**Mars analogue rover with arm and antenna mast**

**Who and why**
- A university team enters Mars rover contests and tests on a sand and rock site. It needs a rover that drives, collects samples and can be taken apart in a student workshop.
- One rover a year.

**Driving**
- 0.7 m/s on flat ground.
- Climbs, descends and holds on a 20° slope.
- All wheels stay on the ground with two diagonally opposite ones on 150 mm rocks.
- 150 mm of clearance under the body when loaded.
- Two hours of mixed work on one charge.

**Sampling**
- Lifts 3 kg in any pose.
- Picks up from the ground 300 mm ahead of the front wheels.
- Grips rocks up to 80 mm and scoops loose sand.

**Size and mass**
- Contest limit: 50 kg.
- With the arm stowed, fits the team's van: 1.2 m long, 0.95 m wide, 1.6 m high.

**Must fit**
- Satellite antenna: 152 mm across, 62 mm high, 5/8-11 thread. It sits at least 1.2 m above ground and above the stowed arm.
- Radio antenna: 42 mm diameter, 380 mm long.
- Emergency-stop station: 68 mm square.
- Tools attach to an ISO 9409-1-25-4-M4 face.
- On-board supply: 25.2 V nominal.

**Safety**
- One press stops all motion without relying on software. Computer and radio stay on.
- Nothing may roll away or drop when power is lost.

**Environment**
- Outdoors, with sand, dust and light rain.

**Design reasoning**

**What the ground asks**

I size the running gear for 60 kg, which is 147 N on each wheel. A 20° slope takes 201 N, and sand drag at 15% of the load adds 83 N. On a 130 mm radius that is 284 × 0.13 / 4 = 9.2 N·m per wheel. Turning is harder. If the rover skids round, a wheel slips at 147 × 0.8 × 0.13 = 15 N·m. A 52 mm planetary gear motor rated at 15 N·m, with 30 N·m peak, covers both cases. Its heat in long turns, shut inside the axle, is to be tested. Steering would need four more actuators, and a third pair of wheels would add over 8 kg. Mass is my tightest limit, so I take four wheels and skid steering.

The 950 mm width decides where the motors go. Each is 170 mm long. Between leg and wheel they would take the present 834 mm to about 1,060 mm, and inboard of the legs a pair would need 340 mm where there are 230, so they lie inside the wheels. A fixed aluminium axle tube holds the motor and carries two thin bearings 176 mm apart, with the tyre's middle between them. The gearbox shaft then carries only torque.

**Four wheels on broken ground**

Sprung legs on a rigid body are the simple choice, but legs stiff enough to carry the rover give only about 9 mm, and diagonal 150 mm rocks would lift two wheels. I hang two legs on a rocker each side and join the rockers by a differential bar under the deck. Rubber-sleeved stops allow ±17°. Over the 640 mm wheelbase that is 640 × sin 17° = 187 mm between front and rear wheels.

Each leg is a flat serpentine spring milled from 25 mm 7075 plate, with 13 mm strands. At the innermost loop the wheel load makes 147 N × 169 mm = 25 N·m. With the tight bend and the sideways offset of the tyre, I estimate 95 MPa standing and 380 MPa with the whole rover on one wheel, against a yield of about 500 MPa. Fatigue and the side load of skid turns aren't in that sum, and have to be worked out before release. Printed nylon is some forty times softer and would sag well over 100 mm.

The tyre is printed in TPU, a soft polyurethane: a tread on V-shaped webs 2.4 mm thick, which I expect to give about 10 mm. It is bonded to a printed nylon rim and held between two discs. Pressing it in rubber would need a segmented tool with forty loose cores, which is a lot of tool for four tyres. A print service makes them if the team has no soft-material printer that takes 260 mm across.

**Body and mast**

At one rover a year I avoid dedicated tools here too. The frame is 23 pieces of aluminium box tube, mostly 20 × 20 × 2, sawn and TIG welded; most screw holes are drilled after welding. Panels are laser-cut 5052 sheet, folded where needed, with powder coat on deck, lid, sides, nose and tail. Most round parts are turned, and conduit clips, cable covers and camera cases are printed in nylon.

The mast is two 20 mm square tubes, 250 mm apart, standing in sockets on the tail. It puts the satellite antenna's underside at 1,343 mm, above the stowed arm, and its top at 1,405 mm.

**The arm, joint by joint**

The links are 545 mm and 390 mm, and the scoop's tip is 270 mm beyond the wrist. At full stretch the 3 kg load acts 1.16 m from the shoulder: 34 N·m. I estimate the moving arm at 7.5 kg, centred 0.56 m out: another 41 N·m. The shoulder therefore needs 75 N·m. A 0.75 N·m frameless motor through a 160:1 strain wave gear at 70% efficiency gives 84 N·m. The base uses the same unit, so there is one set of parts to make and to keep as spares.

The elbow needs about 30 N·m and has 40, the limit of its 100:1 gear. Its motor could sit at the elbow, but moving some 0.7 kg out by 430 mm costs the shoulder 3 of its 9 N·m margin. I mount it 115 mm from the shoulder and run a toothed belt inside the 90 × 50 mm tube. The brake sits on the elbow's input shaft, so it can hold the forearm even with a broken belt.

Three bought 9 N·m servo actuators form the wrist. The load asks 3 × 9.81 × 0.228 = 6.7 N·m, and the gripper and last servo about 1.7. That makes 8.4 of 9, the arm's tightest joint.

Crossed roller bearings carry the base, shoulder and elbow outputs. Pilots centre the links, and dowels in radial slots take the torque. Pilot and slots are cut in one set-up, so the distance between dowels doesn't matter. The arm plate is held by four M8 screws through solid posts. The shoulder's 176 N·m peak over their 56 mm spacing puts 1.6 kN on each.

**Gripper**

Two scoop halves open 90 mm on miniature rails. A self-locking worm motor turns a pinion between two racks: 1.6 N·m / 9 mm / 2 = 89 N per jaw. Rubber lips grip rocks and close the bowl against sand.

**Power, stopping and leads**

The battery is a bought 25.2 V, 35 Ah pack in the belly. The stop station's two contacts lie on either side of the coils of the contactor and a run relay. Pressing it cuts the drive supply, disables every driver and closes the spring-applied brakes. Computer and radio are fed ahead of the contactor.

Most of the arm's leads run in 30 mm ribbed conduit, in four lengths between clips. The first has 700 mm free and needs 600 with the arm at its lowest. Each wheel lead has a plug that passes the axle's bore, so a wheel comes off without rewiring.

**Building and servicing**

The frame is welded first, then come rockers, legs and wheels, deck, arm base, electronics, battery, arm, mast and cables. Fuses and plugs are reached through a gasketed deck lid, and the battery comes down on its hatch, which hangs in keyholes.

**Check against the brief**

- One a year: met with general processes; not costed. The printed tyres' give and wear are to be tested.
- Taking apart: wheels, legs, arm and mast are screwed on. Shafts bonded into bearings need heat and a puller, which the team has to try.
- 50 kg: missed. That limit stays in the specification, but my parts tally is about 57 kg. The arm drives and wheels are the first places to save. At least 7 kg must come out of the wheel motors, tyres, legs, gear housings, panels and battery; how far each can shrink has to be worked out, and it may cost torque, stiffness and running time.
- Van: met, at 1,026 × 834 × 1,405 mm.
- Speed: met by calculation, 0.83 m/s at 66 rpm on a 120 mm loaded radius.
- 20° slope: drive torque met; grip on sand and brake holding to be tested. Each wheel's brake must hold 201 × 0.13 / 4 = 6.5 N·m, which its order has to specify. With the centre of mass estimated at 0.4 m, it tips sideways near 37°.
- Diagonal rocks: met, 187 mm.
- Clearance: met under the body, 200 mm unloaded and about 181 loaded. Near the axles the legs' feet, wheel plugs and leads hang lower, with only about 95 mm under the feet and 78 under the axle flanges, and a straddled rock can catch them. Plugs and leads need a guard, which isn't drawn yet.
- Two hours: to be tested. At about 11 A the pack gives 3.2 hours.
- 3 kg in any pose: met by calculation with the load in the middle of the bowl, with 7% left at the wrist on estimated masses; to be tested. A load at the scoop's tip would ask 7.9 + 1.7 = 9.6 N·m, which is over the servo's rated 9 but within its 19 N·m peak, so it can be held there only briefly.
- Ground reach: met, 412 mm ahead with the tool hanging.
- 80 mm rocks: met, 90 mm opening. Scooping is to be tested.
- Satellite antenna: met, about 1,324 mm loaded. The radio antenna and stop station fit their mounts.
- Tool face: met, but the gripper's drive plate must come off to reach the four screws.
- 25.2 V: met.
- Stop and power loss: met in the circuit; to be tested on the rover.
- Sand and rain: to be tested. Gaskets, shaft seals and filters are in place.

Other weak spots: the leg needs several set-ups, some long tubes and folded panels must have their edges brushed by hand, and four screws bear directly on the scoops' nylon, which creeps; they need steel sleeves like the palm's.

**Too heavy to start**

The model that follows is still the 57 kg rover; the lighter parts aren't drawn in it yet. The weight holds up its release, because the contest's limit is 50 kg.

design.py (build123d, millimetres) builds the pieces and their assembly, and ends with product, the parts list, where each made piece names the folder of its shop programs. Its other words: bodies: what moves as one, the first standing still; joins: how the copies of a body hold; joints: a tree, each at 0 in the pose drawn; stops: copies that meet at the end of a range; loops: pins that close a linkage; couples: gears, screws, belts and cables; rolls: how it runs on the floor; cables: drawn only; order: each copy with the way it comes from, and how far; show: about six seconds of the product at work; along: threaded on before the wire is fixed; slings: cloth or cord fast to two bodies; yearly: how many are made in a year; spec: the ratings, loads, sizes and flows of such a product; drives: what moves each axis; tools: tool points with their payload. Part 1 of 6:

FILE: design.py
"""Sirius 2: a four-wheeled Mars analogue rover on serpentine spring legs, with a six-axis arm and an antenna mast."""
from contextlib import contextmanager
from functools import cache, partial
from math import acos, asin, atan2, ceil, cos, degrees, dist, pi, radians, sin, tan

from build123d import *


# ---- Shop standards
PITCH = {2.5: 0.45, 3: 0.5, 4: 0.7, 5: 0.8, 6: 1, 8: 1.25, 12: 1.75}
CLEAR = {2.5: 2.9, 3: 3.4, 4: 4.5, 5: 5.5, 6: 6.6, 8: 9}
LEAD_IN = 0.4  # chamfer on turned edges
PLAY = 0.04  # taken off a spigot's diameter; it also leaves room for retaining compound
PRESS = 0.02  # taken off the seat of a bearing's outer ring (N7)
SLIP = 0.02  # taken off a shaft that is bonded into its bearings, or slides in one
FLOAT = 0.5  # end room of a bearing that doesn't locate its shaft
NIP = 0.2  # a clamped bearing ring stands so far proud of its seat; its width may be 0.12 under size
REAM = 0.2  # left for the reamer
SLOT_ROOM = 1  # a dowel's slot is so much longer than the dowel is thick, and SLIP wider
EDGE_BREAK = 0.3  # on the cut edges of plates that are too large to tumble
SHEET_SCREW, SHEET_PILOT, SHEET_CLEAR = 4.2, 3.4, 4.8  # self-tapping screw, the hole that it cuts into and the one that it passes
STANDOFF_HOLE, CLINCH_HOLE, RIVET_NUT_HOLE, PANEL_CLEAR, FRAME_BUSH_HOLE, VENT = 4.2, 6.4, 7, 6.2, 14, 3.2
SPACER_D = {5: 10, 6: 12}  # spacers that keep a bolt from crushing a tube
PRINT_PILOT = {3: 2.5, 4: 3.3}  # for thread-forming screws

# ---- Wheels; stations are measured outward from the rover's middle plane
WHEEL_X, AXLE_Z, WHEEL_PHASE = 320, 130, 184
TYRE_FROM, TYRE_W, CROWN_R, EDGE_R, TREAD = 197, 206, 126, 116, 2.5
TYRE_TO = TYRE_FROM + TYRE_W
LUGS, LUG_H, LUG_SWEEP, LUG_PHASE = 12, AXLE_Z - CROWN_R, 27, 270 - WHEEL_PHASE
WEBS, WEB_T, WEB_KNEE_R, WEB_LEAN, RIDGE_H, RIDGE_ARC = 20, 2.4, 103, 9, 0.6, 1
DISC_T, DISC_CORNER_R, DISC_FLAT_R, DISC_ROUND, DISC_SCREW_R = 3, 103, 90, 32, 85
RIM_INSET, RIM_WALL, LINING, BOND_LINE = 7, 2, 1.2, 0.1
HUB_PCD, HUB_PILOT, HUB_FROM, CAP_D, CAP_T = 56, 30, 375, 58, 5
AXLE_FROM, AXLE_NOSE, AXLE_FLANGE_D, AXLE_PCD, AXLE_BORE = 183, 382, 84, 72, 53
WHEEL_RING_D, WHEEL_RING_PCD = 104, 94
INNER_BEARING, OUTER_BEARING = (60, 78, 10), (50, 65, 7)
GEARMOTOR_D, GEARMOTOR_L, GEARMOTOR_FACE, GEARMOTOR_PCD, GEARMOTOR_PILOT, GEARMOTOR_SHAFT, WHEEL_KEY = 52, 170, 372, 40, 26, 14, 5
HUB_WEB, KEYWAY_DEPTH, CLIP_SPACER = 15, 2.3, 3
STUB_D, STUB_PCD, STUB_PILOT, STUB_BORE, AXLE_CAP_D, AXLE_BUSH_D = 40, 32, 20, 16, 46, 18
WHEEL_PLUG_D, WHEEL_PLUG_L, WHEEL_PLUG_OUT = 15, 56, 32

# ---- Legs, rockers and differential
LEG_FROM, LEG_T = 115, 25
LEG_TO = LEG_FROM + LEG_T
STRAND, STRAND_PITCH, LOOPS, LOOP_STEP, OUTER_LOOP_X, INNER_LOOP_X = 13, 18, 4, 27, 214, 160
TOP_STRAND_Z, LEG_BLOCK, FOOT_WINDOW = 4, 20, (22, -7, 40)
PIVOT_Z, ROCK = 330, 17  # at the stop the rear stub axle is 21 under the side panel, for the leg to give
BEAM_HALF, BEAM_HUB_R, BEAM_LOW, BEAM_TOP, LEG_SCREWS = 134, 29, 15, 35, (71, 97, 123)
PIVOT_BEARING, PIVOT_FROM, PIVOT_TO, PIVOT_D, PIVOT_FLANGE, PIVOT_BORE = (25, 47, 12), 68, 112, 56, (114, 58, 7), 15
PIVOT_HEAD_D, PIVOT_HEAD_PCD, PIVOT_HEAD_SCREWS, PIVOT_RECESS, PIVOT_BOLT_Z = 52, 40, 6, 6, 20
LEVER_FROM, LEVER_T, LEVER_R, CROSS_PIN = 54, 12, 45, 5
BALL_W, LINK_L, LINK_END, BAR_T, BAR_HUB, BAR_HUB_D = 12, 130, 30, 8, 23, 34
BAR_PIN_D, BAR_BORE, BUSH_FLANGE, BAR_SHANK_D, BAR_STUD, BAR_THREAD, BAR_WASHER_T, BAR_SEAT_D, BAR_TUBE_W = 20, 23, 1.5, 17, 12, 20, 6, 32, 40
BAR_PIN_END, BAR_END_WASHER_T = -BAR_HUB - BUSH_FLANGE - 0.2, 2.5
BAR_HALF, BALL_Z = LEVER_FROM - BALL_W / 2, PIVOT_Z + LEVER_R
BAR_Z, BAR_SWING = BALL_Z + BALL_W / 2, ceil(degrees(asin(LEVER_R * sin(radians(ROCK)) / BAR_HALF)))
BUFFER_D, BUFFER_L, STOP_SLEEVE_D, STOP_SLEEVE_L = 16, 18, 12, 20

# ---- Body
TUBE, TUBE_WALL = 20, 2
FRAME_FRONT, FRAME_REAR, FRAME_TOP, RAIL_Y = -203, 464, 414, 98
TOP_Z, MID_Z, LOW_Z = FRAME_TOP - TUBE / 2, 287, 216
PIVOT_POST_X, BAY_POST_X, ARM_CROSS_X, BRACE_RUN = 46, 144, -68, 130
FRAME_IN, FRAME_OUT = RAIL_Y - TUBE / 2, RAIL_Y + TUBE / 2
NOSE_X, TAIL_X = FRAME_FRONT + TUBE / 2, FRAME_REAR - TUBE / 2
BELLY_FRONT, BELLY_REAR = -PIVOT_POST_X - TUBE / 2, BAY_POST_X + TUBE / 2
BUFFER_X = ((TOP_Z - PIVOT_Z) * cos(radians(ROCK)) - BEAM_TOP - BUFFER_D / 2) / sin(radians(ROCK))
SHEET, WALL_T, TAIL_T, HATCH_T = 2, 1.2, 3, 3
BODY_Y, DECK_Z, SKIRT_Z, TAIL_LOW = 148, FRAME_TOP + SHEET, 358, 222
PANEL_OUTLINE = [(-205, DECK_Z), (-205, 352), (-62, 202), (160, 202), (203, 273), (FRAME_REAR, 273), (FRAME_REAR, DECK_Z)]
PANEL_SCREW_Z, PANEL_SCREW_X = 373, [first + 26 * k for first in (-170, 78) for k in range(3)]
WALL_OUTLINE = [(FRAME_FRONT, FRAME_TOP), (FRAME_FRONT, 360), (BELLY_FRONT, 206), (BELLY_REAR + SHEET, 206), (195, 275), (FRAME_REAR, 275), (FRAME_REAR, FRAME_TOP)]
WALL_TOP_SCREWS, WALL_MID_SCREW, WALL_LOW_SCREW, DECK_SCREWS = (-180, 200, 425), 425, 110, (-30, 170, 400)
CROSS_SCREW_Y, HATCH_SCREW_Y, TAIL_BOLT_Y, FLOOR_SCREWS = 60, 40, 76, (200, 400)
FLOOR_Z = MID_Z - TUBE / 2
NOSE_LINE = [(FRAME_FRONT - WALL_T / 2, FRAME_TOP), (FRAME_FRONT - WALL_T / 2, 364), (BELLY_FRONT - WALL_T / 2, 234), (BELLY_FRONT - WALL_T / 2, 204)]
FLOOR_LINE = [(BELLY_REAR + SHEET / 2, 204), (BELLY_REAR + SHEET / 2, FLOOR_Z - SHEET / 2), (FRAME_REAR, FLOOR_Z - SHEET / 2)]
DECK_LINE = [(-BODY_Y + SHEET / 2, SKIRT_Z), (-BODY_Y + SHEET / 2, DECK_Z - SHEET / 2), (BODY_Y - SHEET / 2, DECK_Z - SHEET / 2), (BODY_Y - SHEET / 2, SKIRT_Z)]
GROMMET_HOLE, WHEEL_LEAD_Y, NOSE_LEAD_Z, REAR_LEAD_Z = 16, 62, 380, 246
DECK_CLIP, BASE_LEAD_AT, KEYHOLE, KEYHOLE_SLIDE = (-28, 28), (-95, -58), 11, 8.5
LID_X, LID_OPENING, LID_LAP, LID_T, GASKET_T = 298, (184, 140), 15, 1.5, 1.5
ENTRY, ENTRY_HOLE, ENTRY_FIX, ENTRY_PITCH = (32, 140, 12), (22, 104), 124, 9
ENTRIES = {"Front": (171, [3, 3, 3, 7, 7, 4, 4.5]), "Rear": (426, [3, 3, 4, 4, 3, 3, 6, 3, 3, 3, 3])}  # station, and its leads from left to right
TAIL_LEADS = [(-70, 365), (-8, 365)]
STOP_AT, STOP_BOX, STOP_FIX, STOP_TRAY_T = (246, -141), 68, (20, 27), 4
NOSE_CAMERA, NOSE_ARM_SCREWS, NOSE_ARM_T = (-264, 396), (-196, -184), 4

# ---- Electronics bay
BATTERY, BATTERY_X, BATTERY_FIX = (164, 156, 78), 49, (120, 110)
BATTERY_PLUG, CHARGE_PLUG = (40, 31, 14, 30), (40, 56, 8, 12)
SUPPLY_CLIPS, SUPPLY_CLIP_Y, SUPPLY_CLIP_D, LUG_L = (306, 326), 103, 14, 25
POWER_BOARD, POWER_AT, POWER_FIX = (90, 140), (205, -14), (80, 130)
CONTROL_BOARD, CONTROL_AT, CONTROL_FIX, BOARD_T, STANDOFF = (80, 60), (250, 345), (70, 50), 1.6, 8
VOLTS, FULL_VOLTS, BOARD_HOLE = 25.2, 29.4, 3.2
DRIVE_SOCKETS = ("right wheels", "wrist", "elbow", "shoulder", "left wheels", "base")
POWER_SOCKETS = {"minus": (-38, 41), "drives": (-2, 35), "plus": (-2, 49), "contactor": (-2, 63), "converter": (25, 6.5), "radio": (37, 6.5), "relay": (38, -25), "control": (30, -47),
                 **{name: (-22, 24 - 16 * k) for k, name in enumerate(DRIVE_SOCKETS)}}
SIGNAL_SOCKETS = {name: (-38, y) for name, y in (("right wheels", 22), ("arm", -2), ("left wheels", -32), ("base", -48))}
TERMINAL_H, FUSE_X, FUSE_PEG = 6, -1.5, 2.4
DRIVE_FUSES = {name: (FUSE_X, POWER_SOCKETS[name][1]) for name in DRIVE_SOCKETS}
CONTROL_SOCKETS = {"supply": (-20, -23), "stop": (0, -23), "coil": (13, -23), "fan": (22, 23), "light": (33, 0), "computer": (9, 23)}
COMPUTER_AT, DRIVER_AT, CONTACTOR_AT, FUSE_AT = (386, -32), [(290, -44), (290, 40)], (356, 54), (208, 72)
MODULE_FIX, FAN_AT, FAN_FIX, FILTER_T, ISOLATOR_AT, CHARGE_AT = 40, (370, 345), 50, 3, (55, 335), (55, 376)

# ---- Arm
ARM_X, SHOULDER_Z, UPPER_L, UPPER_LEAN, FORE_L, FORE_RISE, TOOL_DROP = -131, 564, 545, 30, 390, 26, 43
RISER, RISER_WALL, RISER_Y, STUD_Y, STUD_X = (96, 80, 60), 3, 110, 136, (-38, 0, 38)
RISER_BOLT_X, RISER_POST_D = (-36, 20), 20  # the front post stands over the nose brace
PLATE, PLATE_Z = (225, 360, 6), DECK_Z + RISER[2]
PLATE_POCKET, PLATE_POCKET_X = (344, 40, 4), 86  # under the overhangs, which carry nothing
TURRET_Z, TURRET_T, TURRET_R, CHEEK_Y, CHEEK_T, CHEEK_SCREWS = 490, 14, 57, 40, 10, (-45, 0, 45)
SHOULDER_BEARING, CHEEK_PIN, CHEEK_DOWELS = (25, 37, 7), 5, (-22.5, 22.5)
SHOULDER_SEAT = SHOULDER_BEARING[1] - PRESS
UPPER_TUBE, UPPER_WALL, UPPER_FROM, UPPER_TO, FLUTES = (90, 50), 2.5, 58, 495, (-22, 0, 22)
SIDE_T, ROOT_TO, ROOT_BOLTS, HEAD_FROM, HEAD_R, HEAD_BOLTS, BOLT_ACROSS = 6, 173, (67, 164), 440, 47, (451, 484), 35
ROOT_T, ARM_PIN, ROOT_DOWELS, HEAD_DOWEL = 12, 6, [(80, BOLT_ACROSS), (151, -BOLT_ACROSS)], 462
UPPER_Y, FAR_CHEEK_Y = UPPER_TUBE[1] / 2, CHEEK_Y + ROOT_T - SIDE_T
HEAD_WINDOWS, HEAD_WINDOW_R, HEAD_WINDOW_L, HEAD_WINDOW_W, HEAD_WINDOW_DEPTH = 4, 32, 36, 10, 4.5
BELT_WINDOW, BELT_SLACK, BELT_COVER_PCD, BELT_COVER_T = 56, 5, 66, 1.5
BELT_MOTOR_AT, MOTOR_PLATE, MOTOR_PLATE_T, MOTOR_PLATE_FIX = 115, 84, 5, 66
PULLEY_TEETH, BELT_PITCH, BELT_W, PULLEY_FROM, PULLEY_L, PULLEY_SHIM = 20, 5, 9, 4, 19, 1
GUARD_FROM, GUARD_SCREW = 464, 472
PULLEY_R = PULLEY_TEETH * BELT_PITCH / (2 * pi) - 0.57
JUNCTION_AT, JUNCTION, JUNCTION_FIX, ARM_CAMERA_AT = 206, (56, 88, 20), (36, 64), 487
SPLICE, SPLICE_WAY, SPLICE_X = (18.6, 8.4), 5.6, 16  # lever terminals in two rows, which face a channel for the cores
SIGNAL_CORES, SUPPLY_CORES = ("gripper", "wrist", "elbow", "shoulder", "signal"), ("gripper", "wrist", "supply")  # the leads that meet in one pole
SPLICES = {"CAN high": (SIGNAL_CORES, 1, 11.5, 0), "CAN low": (SIGNAL_CORES, -1, 11.5, 0), "run": (SIGNAL_CORES, 1, 11.5, 1),
           "plus": (SUPPLY_CORES, 1, -14, 0), "minus": (SUPPLY_CORES, -1, -14, 0)}  # leads, row, station, tier
JUNCTION_NOTCH, SEAL_T, SQUEEZE = (24, 15), 5, 0.4
JUNCTION_LEADS = {"signal": (4, -7.5, 4), "supply": (4.5, 0, 4), "wrist": (5.5, 7.5, 4.3), "shoulder": (4, -7.5, 11), "elbow": (4, 0, 11), "gripper": (4.5, 7.5, 11.2)}  # diameter, and place in the seal
FORE_TUBE, FORE_WALL, FORE_FROM, FORE_Y = 40, 2, -60, 77
SERVO_D, SERVO_L = 52, 50
SERVO_PCD, SERVO_PILOT, SERVO_RECESS, SERVO_PIN, SLEEVE_L = 25, 16, 3, 4, 8  # every face of the wrist is an ISO 9409-1-25-4-M4 flange
SLEEVE_SEAT = SERVO_PILOT - PRESS
BRACKET_STOCK, BRACKET_T, BRACKET_IN, BRACKET_HALF = 60, 6, 30, 22
BRACKET_OUT = BRACKET_IN + BRACKET_T
ROLL_AT, PLUG_FLANGE, PLUG_L = FORE_L - BRACKET_OUT - SERVO_L, 5, 20
FORE_TO = ROLL_AT - PLUG_FLANGE
WRIST_BOX_AT, WRIST_BOX, HARNESS_PLUG_AT = 270, (56, 34, 24), 216
RING_W, RING_H, READER, READER_GAP, READER_FIX, READER_FOOT = 4, 5, (12, 16), 0.4, 24, 2.5  # ring encoders of base and elbow

# ---- Strain wave gear units; heights run from the output face toward the motor
BIG = dict(size=25, ratio=160, torque=87, bearing=(50, 80, 13), flange=6, shoulder=57, out=(42, 12, 4), dowel=(5, 75), cup=63.5, cup_l=21.8, boss=40, pilot=20, flex=(30, 8, 6),
           spline=(85, 10), spline_fix=(75, 16, 4), hub=(25, 15.2), shaft=11, key=4, od=102, bore=67, top=65, case_pcd=93.5, clock=7.5, brake=56, brake_pcd=49)
SMALL = dict(size=20, ratio=100, torque=40, bearing=(40, 65, 10), flange=6, shoulder=46, out=(31, 4, 5), dowel=(4, 0), cup=50.8, cup_l=21.3, boss=32, pilot=16, flex=(24, 8, 5),
             spline=(70, 7.5), spline_fix=(62, 12, 3), hub=(21, 12.2), shaft=9, key=3, od=94, bore=54, top=52, case_pcd=85, clock=22.5, brake=46, brake_pcd=38)
for g in (BIG, SMALL):
    g["cup_z"] = g["flange"] + g["bearing"][2] + 4
    g["spline_z"] = g["cup_z"] + g["cup_l"]
    g["wall"] = 0.012 * g["cup"]
    g["boss_t"] = 7 * g["wall"]
RING_T, CUP_RING_T, HUB_BORE, CASE_SCREWS, COVER_T, COVER_WALL, COVER_BORE, BRAKE_LEAD_Z = 3, 2, 10, 6, 16, 5, 78, 5
LIP_SEAL, O_RING, O_GROOVE, SEAL_PLATE_T, SEAL_PLATE_L = (25, 32, 4), (75, 1.5), (75.6, 2.1), 4.5, 16.5
ELBOW_NECK_D, ELBOW_COVER_TOP, WAIST = 76, 61, (87, 23, 38)
RING_PILOT, CASE_PIN, CASE_PIN_IN = 1.8, (4, 14), 8  # the big bearing's outer ring enters the piece that clamps it; the housing's dowels
CASE_FACE = BIG["flange"] + RING_PILOT + NIP
ELBOW_FACE = FORE_Y - FORE_TUBE / 2
BRAKE_L, MOTOR_TORQUE, GEAR_EFFICIENCY = 14, 0.75, 0.7

# ---- Joint motor; heights run back from its mounting face
MOTOR_D, MOTOR_L, MOTOR_PILOT, MOTOR_PCD, MOTOR_BEARING = 80, 30, 30, 60, (12, 21, 5)
CAP_NOTCHES, CAP_WINDOW, PLUG_SEAL_AT, WAVE_GAP = 12, 30, 28, 1
DRIVER_PLUGS = (24.5, 5.2)
MOTOR_SEAT = MOTOR_BEARING[1] - PRESS / 2
RETAINER_BORE, RETAINER_D, RETAINER_T, RETAINER_PCD = 18, 43, 1, 34  # over the bearing that locates a motor's or gear's shaft
PHASE_LEAD_X, PHASE_BUSH, BRAKE_BUSH = -29, (5.4, 7, 6), (3.4, 5, 14)
STATOR_D, STATOR_AT, STACK, ROTOR_BORE, SHIELD_AT, SHIELD_TOP, CAP_PCD, CAP_L = 70, 12, 10, 40, 28, 34, 75, 14
MOTOR_FACE = BIG["top"] + CHEEK_T + COVER_T
SHAFT_OUT, SHAFT_FLAT, DRIVER_FIX = MOTOR_FACE - BIG["spline_z"], 5.5, 44

# ---- Gripper; heights run along the tool from the wrist's centre
TOOL_FACE, RAIL_PLATE_AT, RAIL_PLATE, PALM_FLOOR, PALM_WASHER_T = BRACKET_OUT + SERVO_L, 120, (172, 72, 4), 5, 1.5
RAIL_AT = RAIL_PLATE_AT + RAIL_PLATE[2]
GUIDE_Y, GUIDE_L, GUIDE_SCREWS, CARRIAGE, CARRIAGE_FIX, CARRIAGE_X, STROKE = 28, 154, range(-60, 61, 20), (40, 20, 10), (16, 15), 12, 45  # miniature rail size 9
CARRIAGES_X = (CARRIAGE_X, CARRIAGE_X - CARRIAGE[0] - 1)  # two to a jaw
FINGER_AT, FOOT_T, FOOT_SEAT, FOOT_COUNTERBORE, FINGER, SCOOP_SCREWS = RAIL_AT + CARRIAGE[2], 8.5, 5.5, 6, (18, 15, 50), (22, 40)
END_BLOCK_X, END_BLOCK_W, END_SCREW_Y = CARRIAGE_X + STROKE + CARRIAGE[0] / 2, 9, 18
PINION_TEETH, MODULE, BACKLASH, RACK_FROM, RACK_TO, RACK_BACK, RACK_H, RACK_SCREWS, RACK_SCREW_Y = 18, 1, 0.1, -54, 28, 17.5, 7, (8, 24), 14
PINION_HUB, PINION_W, PINION_BORE, PINION_SCREW_Z = 7, 5.5, 6, 4.7
PINION_R = PINION_TEETH * MODULE / 2
WORM_FIX, PALM_FIX, TOOL_CAMERA = [(x, y) for x in (9, -24) for y in (-9, 9)], (36, 41), (16, 68)
SCOOP_FROM, SCOOP_BOWL, SCOOP_TIP, SCOOP_R, SCOOP_HALF, SCOOP_WALL = 143, 192, 270, 42, 30, 2.5
SCOOP_NECK, FINGER_PLAY, LIP_W, LIP_T = 14, 0.5, 6, 1
LIP_FROM = FINGER_AT + FINGER[2] + FINGER_PLAY  # the lip's rebate opens into the finger's pocket
LIMITER_D, NYLON_PRESS, LEAD_CLIP_AT = 7, 0.05, (-9, 94)  # the palm's seats are tight on their steel sleeves and dowel

# ---- Mast
SOCKET, SOCKET_WALL, SOCKET_Z, MAST_Y, MAST_Z, MAST_BOLTS = 25.4, 2.4, (220, 470), 125, (226, 1288), (270, 380)
MAST_X = FRAME_REAR + TAIL_T + SOCKET / 2
MAST_BACK = MAST_X + TUBE / 2
TOP_BAR_Z, TOP_BAR_Y, TOP_CAMERA_Y, PEDESTAL_H, PEDESTAL_FIX = 1265, (-135, 178), 162, 68, 56
DOME_SOCKET = (-41, -36)
SHELF_T, SHELF_END = 8, 6
SHELF_Z, SHELF_SCREWS, LIGHT_FIX, LIGHT_D, LIGHT_BASE_Z, LIGHT_TIER = 822, (783, 801), 60, 50, 993, 62
LONG_RAIL, SHORT_RAIL, RAIL_H = 200, 70, 9
LEFT_SIDE_RAILS, LEFT_BACK_RAILS = [(750, LONG_RAIL), (1170, SHORT_RAIL)], [(675, SHORT_RAIL), (748, SHORT_RAIL), (887, SHORT_RAIL)]
RIGHT_BACK_RAILS = [(943, LONG_RAIL)]
SWITCH_Z, RECEIVER_Z, RADIO_Z, RADIO_OFF, ANTENNA_Z, ANTENNA_D, ANTENNA_OFF = 528, 1105, 572, 25, 1062, 42, 56
SWITCH_FIX, RECEIVER_FIX, RADIO_FIX, ANTENNA_FIX, LID_SEAM, ANTENNA_RIVETS = 60, 30, 120, 16, 5, (-98, -240)
LEFT_CAMERA_Z, RIGHT_CAMERA_Z, TAIL_CAMERA_Z = 1237, 1158, 236
STRAPS = [(-1, 624), (-1, 1000), (1, 1200)]
CAMERA, CAMERA_WALL, CAMERA_ROOF, CAMERA_SCREW_X, POST_L = (44, 40, 40), 2.5, 5, 13.5, 8  # inside and screws
CAMERA_RIBS = 14

# ---- Ribbed conduit: on the deck, along the upper arm, along the forearm
CONDUIT_D, CONDUIT_RIB, CONDUIT_WALL, CONDUIT_GROOVE = 30, 12, 1, (5.4, 2.5)
CLIP_UPPER, CLIP_FORE, CLIP_H, CLIP_GAP, CLIP_FIX = 420, 130, 30, 24, 14
CLIP_L, CLIP_EAR, CLIP_SLIT, CLIP_EAR_T = CLIP_GAP + 2 * CONDUIT_RIB, 21, 0.6, 4
BRANCH_AT, BRANCH_GAP = JUNCTION_AT - CONDUIT_RIB, 48  # the clip beside the junction, where the thick leads turn out
CLIP_WRIST, CLIP_WRIST_TURN, CLIP_ARM_SCREWS, CLIP_ARM_Z, CLIP_ARM_T = (328, 23), -35, (254, 270), 40, 6


# ================================================================ Features that many pieces share
UP, DOWN = (Align.CENTER, Align.CENTER, Align.MIN), (Align.CENTER, Align.CENTER, Align.MAX)


def polar(r, angle):
    return r * cos(radians(angle)), r * sin(radians(angle))


def ring_of(pcd, count, start=0):
    return [polar(pcd / 2, start + 360 * k / count) for k in range(count)]


def both(x):
    return (-x, x)


def pair(middle, apart):
    return [middle + d for d in both(apart / 2)]


def corners(w, h, x=0, y=0):
    return [(x + a * w / 2, y + b * h / 2) for a in (-1, 1) for b in (-1, 1)]


def on(origin, z_dir, x_dir=None):
    """A place at origin whose z points along z_dir."""
    return Location(Plane(origin, x_dir or ((1, 0, 0) if abs(z_dir[0]) < 0.9 else (0, 1, 0)), z_dir))


def face_of(points):
    return Face(Wire.make_polygon([Vector(*p) for p in points]))


def half_section(points, edge=LEAD_IN):
    """The section of a round piece from (diameter, height) corners, with its outside corners chamfered."""
    pts = [Vector(d / 2, z) for d, z in points]
    turn = sum(a.cross(b).Z for a, b in zip(pts, pts[1:] + pts[:1]))
    out = []
    for a, b, c in zip(pts[-1:] + pts, pts, pts[1:] + pts[:1]):
        u, v = (b - a).normalized(), (c - b).normalized()
        sharp = edge and b.X > 0 and u.cross(v).Z * turn > 0 and abs(u.dot(v)) < 0.1 and min((b - a).length, (c - b).length) > 2.4 * edge
        out += [b - u * edge, b + v * edge] if sharp else [b]
    return face_of([(p.X, 0, p.Y) for p in out])


def sleeve(bore, outside, low, high, edge=LEAD_IN):
    return half_section([(bore, low), (outside, low), (outside, high), (bore, high)], edge)


def folded(line, t):
    """The section of sheet bent along a middle line, with an inside radius of one thickness."""
    pts = [Vector(*p) for p in line]
    normals = [Vector(0, 0, 1).cross((b - a).normalized()) for a, b in zip(pts, pts[1:])]
    mitres = [(n + m) / (1 + n.dot(m)) for n, m in zip(normals[:1] + normals, normals + normals[-1:])]
    face = face_of([p + m * t / 2 for p, m in zip(pts, mitres)] + [p - m * t / 2 for p, m in zip(pts, mitres)][::-1])
    for p, m, n0, n1 in zip(pts[1:], mitres[1:], normals, normals[1:]):
        inward = m * (t / 2 if n0.cross(n1).Z > 0 else -t / 2)
        for corner, r in ((p + inward, t), (p - inward, 2 * t)):
            face = face.fillet_2d(r, [face.vertices().sort_by_distance(corner)[0]])
    return face


def nearest(items, *points):
    return [items.sort_by_distance(Vector(*p))[0] for p in points]


def bore(d, depth):
    Cylinder(d / 2, depth, align=DOWN, mode=Mode.SUBTRACT)


def socket_bore(d, depth):
    """A bore with a lead-in."""
    bore(d, depth)
    Cone(d / 2, d / 2 + LEAD_IN, LEAD_IN, align=DOWN, mode=Mode.SUBTRACT)


def tapped(d, depth):
    """A blind thread, with its tap drill three pitches deeper."""
    bore(d, depth)
    bore(round(d - PITCH[d], 1), depth + 3 * PITCH[d])


def reamed(d, depth):
    """A blind dowel hole, with its drill 2 deeper."""
    bore(d, depth)
    bore(d - REAM, depth + 2)


def dowel_slots(d, z, depth, points, centre=(0, 0)):
    """Close slots from height z down, each pointing at the pilot or dowel that centres the piece: the flanks take the torque, and the distance may scatter."""
    for x, y in points:
        slot = slot_face(d + SLOT_ROOM, d + SLIP, degrees(atan2(y - centre[1], x - centre[0])))
        extrude(Pos(x, y, z) * slot, amount=depth, dir=(0, 0, -1), mode=Mode.SUBTRACT)


def countersunk(d, depth, head=None):
    head = head or round(2.24 * d + 0.1, 1)
    bore(CLEAR[d], depth)
    Cone(CLEAR[d] / 2, head / 2, (head - CLEAR[d]) / 2, align=DOWN, mode=Mode.SUBTRACT)


def level(z, points):
    return Locations([(x, y, z) for x, y in points])


def under(z, points):
    return Locations([on((x, y, z), (0, 0, -1)) for x, y in points])


def keyseat(d, key, middle, length):
    """A closed keyseat on +x of a shaft of diameter d."""
    extrude(Plane.YZ.offset(d / 2 - 0.6 * key) * Pos(0, middle) * slot_face(length, key, 90), amount=key, mode=Mode.SUBTRACT)


def slot_face(length, width, angle=0):
    with BuildSketch() as s:
        SlotOverall(length, width, rotation=angle)
    return s.sketch.face()


def flat(low, high):
    """A flat on +x of a 12 mm shaft."""
    with Locations((SHAFT_FLAT + 2, 0, low)):
        Box(4, 14, high - low, align=UP, mode=Mode.SUBTRACT)


# ================================================================ Standard parts
def socket(af, top, depth):
    extrude(Pos(0, 0, top) * face_of(ring_of(af / cos(pi / 6), 6)), amount=depth, dir=(0, 0, -1), mode=Mode.SUBTRACT)


def make_screw(kind, d, length):
    key = {2.5: 2, 3: 2.5, 4: 3, 5: 4, 6: 5, 8: 6}.get(d, 2.5)
    tip = [(d - 0.2 * d, -length), (d, 0.1 * d - length)]
    if kind == "ISO4762":
        head = {2.5: 4.5, 3: 5.5, 4: 7, 5: 8.5, 6: 10, 8: 13}[d]
        outline, top = [*tip, (d, 0), (head, 0), (head, 0.9 * d), (head - 0.2 * d, d)], d
    elif kind == "ISO7380":
        head = {3: 5.7, 4: 7.6, 5: 9.5, 6: 10.5}[d]
        outline, top, key = [*tip, (d, 0), (head, 0), (head, 0.1 * d), (0.8 * head, 0.38 * d), (0.45 * head, 0.55 * d)], 0.55 * d, 0.6 * d
    elif kind == "TAPPING":
        outline, top = [(0.8, -length), (d, 0.8 * d - length), (d, 0), (8, 0), (8, 1.6), (5, 3)], 3
    elif kind == "ISO4026":
        outline, top, key = [*tip, (d, 0)], 0, d / 2
    else:
        head = 2.24 * d if kind == "ISO10642" else 1.9 * d
        outline, top, key = [*tip, (d, (d - head) / 2), (head, 0)], 0, 0.6 * d
    with BuildPart() as p:
        revolve(half_section([(0, -length), *outline, (0, top)], 0), Axis.Z)
        socket(key, top, 0.4 * d)
    return p.part


def make_nut(d, thin=False):
    af, h = {4: 7, 5: 8, 6: 10, 8: 13, 12: 18}[d], 4 if thin else {4: 3.2, 5: 4.7, 6: 5.2, 8: 6.8, 12: 10.8}[d]
    with BuildPart() as p:
        with BuildSketch():
            RegularPolygon(af / 2, 6, major_radius=False)
        extrude(amount=h)
        if not thin:
            Cylinder(0.46 * af, {4: 5, 5: 6.2, 6: 7, 12: 14.4}[d], align=UP)
        Hole(d / 2)
    return p.part


def make_sleeve(inside, outside, height, low=0, edge=0):
    with BuildPart() as p:
        revolve(sleeve(inside, outside, low, low + height, edge), Axis.Z)
    return p.part


def make_bearing_ring(size, outer, split=0.3):
    d, od, w = size
    middle = d + split * (od - d)
    return make_sleeve(*((middle + 0.1, od) if outer else (d, middle)), w, edge=0.3)


def make_stepped(*points):
    with BuildPart() as p:
        revolve(half_section(points, 0), Axis.Z)
    return p.part


def make_grommet(t, lead=6, hole=GROMMET_HOLE, flange=19):
    """Slit, so that it goes round a lead whose plug has passed the bare hole."""
    return make_stepped((lead, -2), (flange, -2), (flange, 0), (hole, 0), (hole, t), (flange, t), (flange, t + 2), (lead, t + 2))


def make_core_plug(d):
    return make_stepped((0, 0), (d - PLAY, 0), (d - PLAY, 4), (d - 1.6, 4), (d - 1.6, 0.8), (0, 0.8))


def make_dowel(d, length):
    return make_stepped((0, 0), (0.8 * d, 0), (d, 0.1 * d), (d, length - 0.1 * d), (0.8 * d, length), (0, length))


def make_spring_pin(d, length):
    with BuildPart() as p:
        revolve(half_section([(d - 2, 0), (d - 1, 0), (d, 1), (d, length - 1), (d - 1, length), (d - 2, length)], 0), Axis.Z)
        with Locations((0, -d / 2, 0)):
            Box(0.6, d, length, align=UP, mode=Mode.SUBTRACT)
    return p.part


def make_key(width, length):
    with BuildPart() as p:
        extrude(slot_face(length, width), amount=width)
    return p.part


# ================================================================ Wheel
def pentagon(inset=0):
    """The wheel's five-sided outline, with bowed sides and round corners."""
    bow = Edge.make_three_point_arc(polar(DISC_CORNER_R, -36), (DISC_FLAT_R, 0), polar(DISC_CORNER_R, 36)).radius
    with BuildSketch() as s:
        Circle(DISC_CORNER_R + 1)
        for centre in ring_of(2 * (DISC_FLAT_R - bow), 5, 36):
            with Locations(centre):
                Circle(bow - inset, mode=Mode.INTERSECT)
        fillet(s.vertices(), DISC_ROUND - inset)
    return s.sketch.face()


def barrel(less):
    half = TYRE_W / 2
    with BuildSketch(Plane.XZ) as s:
        with BuildLine():
            ThreePointArc((EDGE_R - less, -half), (CROWN_R - less, 0), (EDGE_R - less, half))
            Polyline((EDGE_R - less, half), (0, half), (0, -half), (EDGE_R - less, -half))
        make_face()
    return s.sketch.face()


def chevron():
    sections = []
    for k in range(-4, 5):
        f = abs(k) / 4
        r, h = CROWN_R - (CROWN_R - EDGE_R) * f * f, LUG_H - f
        sections.append(Pos(0, 0, k / 4 * (TYRE_W / 2 - 1)) * Rot(0, 0, -LUG_SWEEP * f) * Wire.make_polygon([(r - 1.5, -4), (r + h, -2.2), (r + h, 2.2), (r - 1.5, 4)]))
    return Solid.make_loft(sections, ruled=True)


def web_face():
    return folded([polar(84.5, -2), polar(WEB_KNEE_R, WEB_LEAN), polar(EDGE_R - 1, 0), polar(CROWN_R + 1, -7)], WEB_T)


def make_tyre():
    """A barrel-shaped tread with chevrons, carried on V-shaped webs that spring; each web shows as a low ridge across it. Its five-sided lining is bonded to the rim, and lies between the discs."""
    with BuildPart() as p:
        with BuildSketch(Plane.XY.offset(-TYRE_W / 2 - 1)):
            add(pentagon(RIM_INSET - LINING))
            with PolarLocations(0, WEBS):
                add(web_face())
            add(pentagon(RIM_INSET - SLIP), mode=Mode.SUBTRACT)
        extrude(amount=TYRE_W + 2)
        revolve(barrel(TREAD / 2), Axis.Z, mode=Mode.INTERSECT)
        revolve(barrel(0) - barrel(TREAD), Axis.Z)
        ridge = revolve(barrel(-RIDGE_H) - barrel(TREAD / 4), Axis.Z, RIDGE_ARC, mode=Mode.PRIVATE)
        with PolarLocations(0, WEBS, -2 * RIDGE_ARC):
            add(ridge)
        with PolarLocations(0, LUGS, LUG_PHASE):
            add(chevron())
    return p.part


def make_rim():
    """It leaves room for the adhesive that takes the drive to the tyre's limp lining."""
    inset, boss_l, screws = RIM_INSET + BOND_LINE, 26, ring_of(2 * DISC_SCREW_R, 5)
    with BuildPart() as p:
        extrude(pentagon(inset), amount=TYRE_W, dir=(0, 0, 1))
        extrude(pentagon(inset + RIM_WALL), amount=TYRE_W - RIM_WALL, dir=(0, 0, 1), mode=Mode.SUBTRACT)
        with level(0, screws), Locations((0, 0, 0), (0, 0, TYRE_W - boss_l)):
            Cylinder(6.5, boss_l, align=UP)
        with level(TYRE_W, [(0, 0)]):
            bore(74, RIM_WALL)
        with level(TYRE_W, screws):
            bore(PRINT_PILOT[4], boss_l)
        with under(0, screws):
            bore(PRINT_PILOT[4], boss_l)
    return p.part


def make_outer_disc():
    slot_r, slot_l, slot_w, window = 55, 37, 16, [(39, 0), (70, -34), (74, 0), (70, 34)]
    with BuildSketch() as cut_out:
        Polygon(*window, align=None)
        fillet(nearest(cut_out.vertices(), window[0]), 15)
        fillet(nearest(cut_out.vertices(), window[2]), 60)
        fillet(nearest(cut_out.vertices(), window[1], window[3]), 6)
    with BuildPart() as p:
        with BuildSketch():
            add(pentagon())
            Circle(HUB_PILOT / 2 + 0.1, mode=Mode.SUBTRACT)
            with PolarLocations(slot_r, 5):
                SlotOverall(slot_l, slot_w, mode=Mode.SUBTRACT)
            with PolarLocations(0, 5, 36):
                add(cut_out.sketch, mode=Mode.SUBTRACT)
        extrude(amount=DISC_T)
        with level(DISC_T, ring_of(HUB_PCD, 4, 45)):
            bore(CLEAR[6], DISC_T)
        with level(DISC_T, ring_of(2 * DISC_SCREW_R, 5)):
            countersunk(4, DISC_T, 7.7)
    return p.part


def make_inner_disc():
    with BuildPart() as p:
        with BuildSketch():
            add(pentagon())
            Circle(INNER_BEARING[1] / 2 - 3, mode=Mode.SUBTRACT)
            with PolarLocations(68, 5, 36):
                SlotOverall(30, 12, rotation=90, mode=Mode.SUBTRACT)
        extrude(amount=DISC_T)
        with level(DISC_T, ring_of(WHEEL_RING_PCD, 5)):
            bore(CLEAR[4], DISC_T)
        with under(0, ring_of(2 * DISC_SCREW_R, 5)):
            countersunk(4, DISC_T, 7.7)
    return p.part


def make_hub_cap():
    with BuildPart() as p:
        with BuildSketch() as s:
            Circle(CAP_D / 2 - 1)
            with Locations(ring_of(HUB_PCD, 4, 45)):
                Circle(8)
            fillet([v for v in s.vertices() if abs(Vector(v).length - CAP_D / 2 + 1) < 0.01 and abs(v.Y) > 1], 4)
            with Locations(ring_of(HUB_PCD, 4, 45)):
                Circle(CLEAR[6] / 2, mode=Mode.SUBTRACT)
        extrude(amount=CAP_T)
    return p.part


def make_wheel_hub():
    seat, w, top, web = OUTER_BEARING[1] - PRESS, OUTER_BEARING[2], TYRE_TO - HUB_FROM, HUB_WEB
    with BuildPart() as p:
        revolve(half_section([(seat, 0), (72, 0), (72, top), (HUB_PILOT, top), (HUB_PILOT, top + DISC_T - 0.2), (GEARMOTOR_SHAFT, top + DISC_T - 0.2),
                              (GEARMOTOR_SHAFT, web), (seat - 2, web), (seat - 2, w), (seat, w)]), Axis.Z)
        with Locations((GEARMOTOR_SHAFT / 2, 0, web)):
            Box(2 * KEYWAY_DEPTH, WHEEL_KEY, top, align=UP, mode=Mode.SUBTRACT)
        with level(top, ring_of(HUB_PCD, 4, 45)):
            bore(6, top - web)
    return p.part


def make_wheel_bearing_ring():
    seat, w = INNER_BEARING[1] - PRESS, INNER_BEARING[2]
    with BuildPart() as p:
        revolve(half_section([(seat, 0), (WHEEL_RING_D, 0), (WHEEL_RING_D, 8), (seat + 6, 8), (seat + 6, w + 2), (seat - 6, w + 2), (seat - 6, w), (seat, w)]), Axis.Z)
        with level(8, ring_of(WHEEL_RING_PCD, 5)):
            bore(4, 8)
    return p.part


def make_axle_tube():
    """Stands still inside the wheel: it holds the gear motor and carries both wheel bearings. The outer one floats, and comes off with the hub."""
    seat, nose, wall = TYRE_FROM - AXLE_FROM, AXLE_NOSE - AXLE_FROM, GEARMOTOR_FACE - AXLE_FROM
    (d1, _, w1), (d2, _, w2) = INNER_BEARING, OUTER_BEARING
    groove, shoulder = seat + w1 + CLIP_SPACER, nose - w2 - FLOAT
    with BuildPart() as p:
        revolve(half_section([(AXLE_BORE, 0), (AXLE_FLANGE_D, 0), (AXLE_FLANGE_D, 8), (d1 + 4, 8), (d1 + 4, seat), (d1, seat), (d1, groove + 7), (d1 - 2, groove + 7),
                              (d1 - 2, shoulder - 1), (d2 + 4, shoulder - 1), (d2 + 4, shoulder), (d2 - SLIP, shoulder), (d2 - SLIP, nose),
                              (0, nose), (0, wall), (AXLE_BORE, wall)]), Axis.Z)
        with level(nose, [(0, 0)]):
            socket_bore(GEARMOTOR_PILOT, nose - wall)
        revolve(sleeve(d1 - 3, d1 + 1, groove, groove + 2.15, 0), Axis.Z, mode=Mode.SUBTRACT)  # DIN 471 groove, beyond the bearing ring's lip
        with level(8, ring_of(AXLE_PCD, 4)):
            bore(5, 8)
        with level(nose, ring_of(GEARMOTOR_PCD, 4)):
            bore(CLEAR[5], nose - wall)
    return p.part


def make_stub_axle():
    top = AXLE_FROM - LEG_TO
    with BuildPart() as p:
        revolve(half_section([(STUB_BORE, -4), (STUB_PILOT - PLAY, -4), (STUB_PILOT - PLAY, 0), (STUB_D, 0), (STUB_D, top - 6), (AXLE_FLANGE_D, top - 6), (AXLE_FLANGE_D, top),
                              (AXLE_BORE - PLAY, top), (AXLE_BORE - PLAY, top + 3), (30, top + 3), (30, 24), (STUB_BORE, 24)]), Axis.Z)
        with level(top, ring_of(AXLE_PCD, 4)):
            bore(CLEAR[5], 6)
        with under(0, ring_of(STUB_PCD, 4, 45)):
            tapped(5, 12)
    return p.part


def make_axle_cap():
    with BuildPart() as p:
        revolve(sleeve(AXLE_BUSH_D, AXLE_CAP_D, 0, CAP_T), Axis.Z)
        with under(0, ring_of(STUB_PCD, 4, 45)):
            countersunk(5, CAP_T)
    return p.part


def make_gearmotor():
    with BuildPart() as p:
        revolve(half_section([(0, -GEARMOTOR_L), (GEARMOTOR_D - 1, -GEARMOTOR_L), (GEARMOTOR_D - 1, -78), (GEARMOTOR_D, -78), (GEARMOTOR_D, 0), (GEARMOTOR_PILOT - PLAY, 0), (GEARMOTOR_PILOT - PLAY, 4),
                              (GEARMOTOR_SHAFT + 0.1, 4), (GEARMOTOR_SHAFT + 0.1, -20), (0, -20)]), Axis.Z)
        with level(0, ring_of(GEARMOTOR_PCD, 4)):
            bore(5, 12)
    return p.part


def make_gearmotor_shaft():
    with BuildPart() as p:
        revolve(half_section([(0, -19.9), (GEARMOTOR_SHAFT - 0.02, -19.9), (GEARMOTOR_SHAFT - 0.02, 33), (0, 33)]), Axis.Z)
        with Locations((GEARMOTOR_SHAFT / 2 - 0.5, 0, 16)):
            Box(5, WHEEL_KEY - 0.02, 16, align=UP)
    return p.part


def make_circlip():
    """DIN 471: widest at its back, with a lug at each end."""
    groove, back, lug, gap = INNER_BEARING[0] - 3, 5.8, 7.4, 5
    with BuildPart() as p:
        with BuildSketch():
            with Locations((-back / 4, 0)):
                Circle(groove / 2 + 3 * back / 4)
            with Locations((groove / 2 + lug / 2 - 1.5, 0)):
                RectangleRounded(lug + 2, gap + 13, 2)
            Circle(groove / 2, mode=Mode.SUBTRACT)
            Rectangle(groove, gap, align=(Align.MIN, Align.CENTER), mode=Mode.SUBTRACT)
            with Locations([(groove / 2 + lug / 2 - 0.5, y) for y in both(gap / 2 + 3.2)]):
                Circle(1.25, mode=Mode.SUBTRACT)
        extrude(amount=2)
    return p.part

def make_wheel_plug():
    """A mated pair; the motor's half lies in the axle cap, and passes the stub axle's bore."""
    d, joint = WHEEL_PLUG_D, WHEEL_PLUG_OUT - 6
    return make_stepped((0, 0), (9, 0), (d, 8), (d, joint - 1), (d - 2, joint - 1), (d - 2, joint), (d, joint), (d, WHEEL_PLUG_L - 8), (9, WHEEL_PLUG_L), (0, WHEEL_PLUG_L))


# ================================================================ Legs, rockers, differential
def make_spring_leg():
    """A flat serpentine spring between rocker beam and axle; its origin is the rocker's pivot."""
    top, half, axle = TOP_STRAND_Z, STRAND / 2, (WHEEL_X, AXLE_Z - PIVOT_Z)
    turns = [x + LOOP_STEP * k for k in range(LOOPS) for x in (OUTER_LOOP_X, INNER_LOOP_X)]
    ends, last, boss = [BEAM_HALF - 10, *turns, WHEEL_X - 10], top - len(turns) * STRAND_PITCH, 24
    foot = [(WHEEL_X - 36, last + half), (WHEEL_X - 36, last - half), (WHEEL_X - boss, axle[1]), (WHEEL_X + boss, axle[1]), (WHEEL_X + 6, last + half)]
    with BuildPart() as p:
        with BuildSketch() as s:
            for k, x in enumerate(turns):
                with Locations((x, top - (k + 0.5) * STRAND_PITCH)):
                    add(loop_face(), rotation=180 * (k % 2))
            for k, (a, b) in enumerate(zip(ends, ends[1:])):
                with Locations(((a + b) / 2, top - k * STRAND_PITCH)):
                    Rectangle(abs(b - a), STRAND)
            with Locations((BEAM_HALF, BEAM_LOW)):
                Rectangle(BEAM_HALF - LEG_SCREWS[0] + 11, LEG_BLOCK, align=Align.MAX)
            Polygon(*foot, align=None)
            with Locations(axle):
                Circle(boss)
            fillet(nearest(s.vertices(), (BEAM_HALF, top + half), (BEAM_HALF, top - half)), 2.4)
            fillet(nearest(s.vertices(), foot[1]), 4)
            fillet(nearest(s.vertices(), foot[4]), 12)
        extrude(amount=LEG_T)
        with level(LEG_T, [axle]):
            socket_bore(STUB_PILOT, LEG_T)
            with Locations(ring_of(STUB_PCD, 4, 45)):
                bore(CLEAR[5], LEG_T)
            with Locations(FOOT_WINDOW[1:]):
                bore(FOOT_WINDOW[0], LEG_T)
        with under(0, [axle]):
            socket_bore(STUB_PILOT, LEG_T)
        with Locations([on((x, BEAM_LOW, LEG_T / 2), (0, 1, 0)) for x in LEG_SCREWS]):
            bore(6, LEG_BLOCK)
    return p.part


@cache
def loop_face():
    with BuildSketch() as s:
        Circle((STRAND_PITCH + STRAND) / 2)
        Circle((STRAND_PITCH - STRAND) / 2, mode=Mode.SUBTRACT)
        split(bisect_by=Plane.YZ)
    return s.sketch


def make_rocker_beam():
    hub = BEAM_HUB_R
    with BuildPart() as p:
        with BuildSketch() as s:
            with BuildLine():
                Polyline((hub, 0), (hub, BEAM_LOW), (BEAM_HALF, BEAM_LOW), (BEAM_HALF, BEAM_TOP), (-BEAM_HALF, BEAM_TOP), (-BEAM_HALF, BEAM_LOW), (-hub, BEAM_LOW), (-hub, 0))
                ThreePointArc((-hub, 0), (0, -hub), (hub, 0))
            make_face()
            fillet(nearest(s.vertices(), (hub, BEAM_LOW), (-hub, BEAM_LOW)), 7)
        extrude(amount=LEG_T)
        with under(0, [(0, 0)]):
            socket_bore(PIVOT_HEAD_D, PIVOT_RECESS)
            bore(22, LEG_T)
        with level(LEG_T, ring_of(PIVOT_HEAD_PCD, PIVOT_HEAD_SCREWS)):
            bore(CLEAR[6], LEG_T)
        with Locations([on((s * x, BEAM_TOP, LEG_T / 2), (0, 1, 0)) for x in LEG_SCREWS for s in (-1, 1)]):
            bore(CLEAR[6], BEAM_TOP - BEAM_LOW)
            bore(11, 6.5)
    return p.part


def make_rocker_shaft():
    d, collar, top = PIVOT_BEARING[0], PIVOT_TO - LEVER_FROM, LEG_FROM + PIVOT_RECESS - LEVER_FROM
    with BuildPart() as p:
        revolve(half_section([(PIVOT_BORE, 0), (d - SLIP, 0), (d - SLIP, collar), (d + 5, collar), (d + 5, collar + 1), (PIVOT_HEAD_D - PLAY, collar + 1), (PIVOT_HEAD_D - PLAY, top), (PIVOT_BORE, top)]), Axis.Z)
        with level(top, ring_of(PIVOT_HEAD_PCD, PIVOT_HEAD_SCREWS)):
            bore(6, top - collar - 1)
        with Locations(on((d, 0, LEVER_T / 2), (1, 0, 0))):
            bore(CROSS_PIN, 2 * d)
    return p.part


def make_pivot_housing():
    seat, w, top, flange = PIVOT_BEARING[1] - PRESS, PIVOT_BEARING[2], PIVOT_TO - PIVOT_FROM, FRAME_IN - PIVOT_FROM
    d, across_flats, t = PIVOT_FLANGE
    with BuildPart() as p:
        revolve(half_section([(seat, 0), (PIVOT_D, 0), (PIVOT_D, flange - t), (d, flange - t), (d, flange), (PIVOT_D, flange), (PIVOT_D, top), (seat, top),
                              (seat, top - w), (seat - 5, top - w), (seat - 5, w), (seat, w)]), Axis.Z)
        Box(d + 2, across_flats, top, align=UP, mode=Mode.INTERSECT)
        with level(flange, corners(2 * PIVOT_POST_X, 2 * PIVOT_BOLT_Z)):
            bore(5, t)
    return p.part


def make_rocker_lever():
    boss, eye = 20, 11
    lean = degrees(acos((boss - eye) / LEVER_R))
    (x0, y0), (x1, y1) = polar(boss, 90 - lean), polar(eye, 90 - lean)
    with BuildPart() as p:
        with BuildSketch():
            with BuildLine():
                Line((x0, y0), (x1, y1 + LEVER_R))
                ThreePointArc((x1, y1 + LEVER_R), (0, LEVER_R + eye), (-x1, y1 + LEVER_R))
                Line((-x1, y1 + LEVER_R), (-x0, y0))
                ThreePointArc((-x0, y0), (0, -boss), (x0, y0))
            make_face()
        extrude(amount=LEVER_T)
        with level(LEVER_T, [(0, 0)]):
            socket_bore(PIVOT_BEARING[0], LEVER_T)
        with level(LEVER_T, [(0, LEVER_R)]):
            bore(8, LEVER_T)
        with Locations(on((boss + 1, 0, LEVER_T / 2), (1, 0, 0))):
            bore(CROSS_PIN, 2 * boss + 2)
    return p.part


def make_differential_bar():
    with BuildPart() as p:
        with BuildSketch() as s:
            Polygon((21, 0), (9, BAR_HALF + 10), (-9, BAR_HALF + 10), (-21, 0), (-9, -BAR_HALF - 10), (9, -BAR_HALF - 10), align=None)
            fillet(s.vertices(), 7)
        extrude(amount=BAR_T)
        Cylinder(BAR_HUB_D / 2, BAR_HUB, align=DOWN)
        for face in (level(BAR_T, [(0, 0)]), under(-BAR_HUB, [(0, 0)])):
            with face:
                socket_bore(BAR_BORE, BAR_T + BAR_HUB)
        with level(BAR_T, [(0, -BAR_HALF), (0, BAR_HALF)]):
            bore(8, BAR_T)
    return p.part


def make_bar_pin():
    """Its collar is drawn up against the seat with 17 kN (40 N m), which is 33 MPa there and holds 88 N m of tilt; a tommy bar through the journal holds it meanwhile."""
    journal, collar, seat = BAR_PIN_D - 0.05, BAR_T + BUSH_FLANGE + 0.1, FRAME_TOP - TUBE - BAR_Z
    shank, stud, tip = BAR_SHANK_D - SLIP, seat + TUBE - 2, seat + TUBE + BAR_WASHER_T + BAR_THREAD - 3
    with BuildPart() as p:
        revolve(half_section([(0, BAR_PIN_END), (journal, BAR_PIN_END), (journal, collar), (BAR_SEAT_D, collar), (BAR_SEAT_D, seat), (shank, seat), (shank, stud),
                              (BAR_STUD, stud), (BAR_STUD, tip), (0, tip)]), Axis.Z)
        with under(BAR_PIN_END, [(0, 0)]):
            tapped(6, 10)
        with Locations(on((0, BAR_PIN_D / 2, (BAR_T - BAR_HUB) / 2 + 3), (0, 1, 0))):
            bore(CLEAR[4], BAR_PIN_D)
    return p.part


def make_bar_bush():
    return make_stepped((BAR_PIN_D, -15), (BAR_BORE + 0.05, -15), (BAR_BORE + 0.05, 0), (30, 0), (30, BUSH_FLANGE), (BAR_PIN_D, BUSH_FLANGE))


def make_link_sleeve():
    with BuildPart() as p:
        revolve(sleeve(8, 14, 0, LINK_L - 2 * LINK_END), Axis.Z)
    return p.part


def make_rod_end():
    """M8 rod end: its bore runs along y, its stud along -z."""
    with BuildPart() as p:
        Cylinder(12, 9, rotation=(90, 0, 0))
        Cylinder(4, 42, align=DOWN)
        Sphere(8, mode=Mode.SUBTRACT)
    return p.part


def make_rod_end_ball():
    with BuildPart() as p:
        Sphere(7.94)
        Box(20, BALL_W, 20, mode=Mode.INTERSECT)
        Cylinder(4.02, 20, rotation=(90, 0, 0), mode=Mode.SUBTRACT)
    return p.part


# ================================================================ Frame and panels
def box_tube(low, high, w=TUBE, h=TUBE, wall=TUBE_WALL):
    """Box tube along x."""
    with BuildSketch(Plane.YZ.offset(low)) as s:
        Rectangle(w, h)
        Rectangle(w - 2 * wall, h - 2 * wall, mode=Mode.SUBTRACT)
    extrude(s.sketch, amount=high - low)


def across(axis, d, places, size=TUBE):
    """Holes through both walls of a tube along x."""
    way = Vector(0, axis == "y", axis == "z")
    with Locations([on(Vector(x, 0, 0) + way * size / 2, tuple(way)) for x in places]):
        bore(d, size)


def one_wall(axis, side, d, places):
    """Holes in one wall of a tube along x."""
    way = Vector(0, axis == "y", axis == "z") * side
    with Locations([on(Vector(x, 0, 0) + way * TUBE / 2, tuple(way)) for x in places]):
        bore(d, TUBE_WALL)


def bolt_holes(axis, side, d, places):
    """One wall is opened for a spacer, so that the bolt clamps the other through solid metal."""
    one_wall(axis, side, SPACER_D[d] + 0.2, places)
    one_wall(axis, -side, CLEAR[d], places)


def closed_tube(low, high, w=TUBE):
    """A tube that is welded shut at both ends, with its vent."""
    box_tube(low, high, w)
    one_wall("z", -1, VENT, [(3 * low + high) / 4])


def make_frame_bush():
    """Welded into a tube and then tapped M8, so that a screw needs no nut and can't crush the tube."""
    with BuildPart() as p:
        revolve(sleeve(8, FRAME_BUSH_HOLE - 0.1, 0, TUBE, 0.3), Axis.Z)
    return p.part


def pin_seat_blank():
    return make_sleeve(0, BAR_SEAT_D - 0.1, TUBE, edge=0.3)


def make_pin_seat():
    """Welded into the wide cross tube, and then reamed for the differential's pin."""
    with BuildPart() as p:
        add(pin_seat_blank())
        with under(0, [(0, 0)]):
            socket_bore(BAR_SHANK_D, TUBE)
    return p.part


def make_top_rail():
    with BuildPart() as p:
        box_tube(FRAME_FRONT, FRAME_REAR)
        across("z", FRAME_BUSH_HOLE, [ARM_X + x for x in RISER_BOLT_X])
        across("z", SHEET_PILOT, DECK_SCREWS)
        across("y", SHEET_PILOT, WALL_TOP_SCREWS)
        across("y", FRAME_BUSH_HOLE, both(BUFFER_X))
    return p.part


def make_belly_rail():
    with BuildPart() as p:
        box_tube(BELLY_FRONT, BELLY_REAR)
        across("y", SHEET_PILOT, [WALL_LOW_SCREW])
    return p.part


def make_bay_rail():
    with BuildPart() as p:
        box_tube(BELLY_REAR, FRAME_REAR)
        across("y", SHEET_PILOT, [WALL_MID_SCREW])
        one_wall("z", -1, RIVET_NUT_HOLE, FLOOR_SCREWS)
        with level(TUBE / 2, [(x, SUPPLY_CLIP_Y - RAIL_Y) for x in SUPPLY_CLIPS]):
            bore(SHEET_PILOT, TUBE_WALL)
    return p.part


def make_pivot_post():
    with BuildPart() as p:
        closed_tube(LOW_Z + TUBE / 2, TOP_Z - TUBE / 2)
        bolt_holes("y", 1, 5, [PIVOT_Z + z for z in both(PIVOT_BOLT_Z)])
    return p.part


def make_bay_post():
    with BuildPart() as p:
        closed_tube(LOW_Z + TUBE / 2, TOP_Z - TUBE / 2)
    return p.part


def make_nose_brace():
    """Props the top rail under the arm, at 45 degrees."""
    length, half = BRACE_RUN / cos(radians(45)), TUBE / 2
    with BuildPart() as p:
        closed_tube(-half, length + half)
        extrude(face_of([(-half, -half), (length + half, -half), (length - half, half), (half, half)]), amount=TUBE, both=True, mode=Mode.INTERSECT)
    return p.part


def make_tail_post():
    with BuildPart() as p:
        closed_tube(MID_Z + TUBE / 2, TOP_Z - TUBE / 2)
    return p.part


def make_cross_tube():
    with BuildPart() as p:
        closed_tube(-FRAME_IN, FRAME_IN)
        one_wall("y", 1, SHEET_PILOT, both(CROSS_SCREW_Y))
    return p.part


def make_wide_cross_tube():
    with BuildPart() as p:
        closed_tube(-FRAME_IN, FRAME_IN, BAR_TUBE_W)
        across("z", BAR_SEAT_D, [0])
    return p.part


def make_belly_cross_tube():
    with BuildPart() as p:
        box_tube(-FRAME_IN, FRAME_IN)
        one_wall("z", -1, VENT, [0])
        one_wall("y", -1, RIVET_NUT_HOLE, both(CROSS_SCREW_Y))
        one_wall("z", -1, RIVET_NUT_HOLE, both(HATCH_SCREW_Y))
    return p.part


def make_tail_cross_tube():
    with BuildPart() as p:
        closed_tube(-FRAME_IN, FRAME_IN)
        bolt_holes("y", -1, 6, both(TAIL_BOLT_Y))
    return p.part


def make_side_panel():
    with BuildPart() as p:
        with BuildSketch() as s:
            Polygon(*PANEL_OUTLINE, align=None)
            fillet(s.vertices(), 2)
            with Locations([(x, PANEL_SCREW_Z) for x in PANEL_SCREW_X]):
                Circle(CLEAR[5] / 2, mode=Mode.SUBTRACT)
        extrude(amount=SHEET)
    return p.part


WALL_SCREWS = [*((x, TOP_Z) for x in WALL_TOP_SCREWS), (WALL_MID_SCREW, MID_Z), (WALL_LOW_SCREW, LOW_Z)]
PIVOT_BOLTS = corners(2 * PIVOT_POST_X, 2 * PIVOT_BOLT_Z, 0, PIVOT_Z)
FAN_SCREWS = corners(FAN_FIX, FAN_FIX, *FAN_AT)[::3]


def make_inner_wall():
    with BuildPart() as p:
        with BuildSketch() as s:
            Polygon(*WALL_OUTLINE, align=None)
            fillet(s.vertices(), 2)
            for places, d in (([(0, PIVOT_Z)], PIVOT_D + 1), (PIVOT_BOLTS, CLEAR[5]), (WALL_SCREWS, SHEET_CLEAR), (FAN_SCREWS, CLEAR[4]),
                              ([(x, TOP_Z) for x in both(BUFFER_X)], STOP_SLEEVE_D + 1), (corners(*CONTROL_FIX, *CONTROL_AT), STANDOFF_HOLE)):
                with Locations(places):
                    Circle(d / 2, mode=Mode.SUBTRACT)
            with Locations(FAN_AT), GridLocations(0, 8, 1, 5):
                SlotOverall(42, 4, mode=Mode.SUBTRACT)
        extrude(amount=WALL_T)
    return p.part
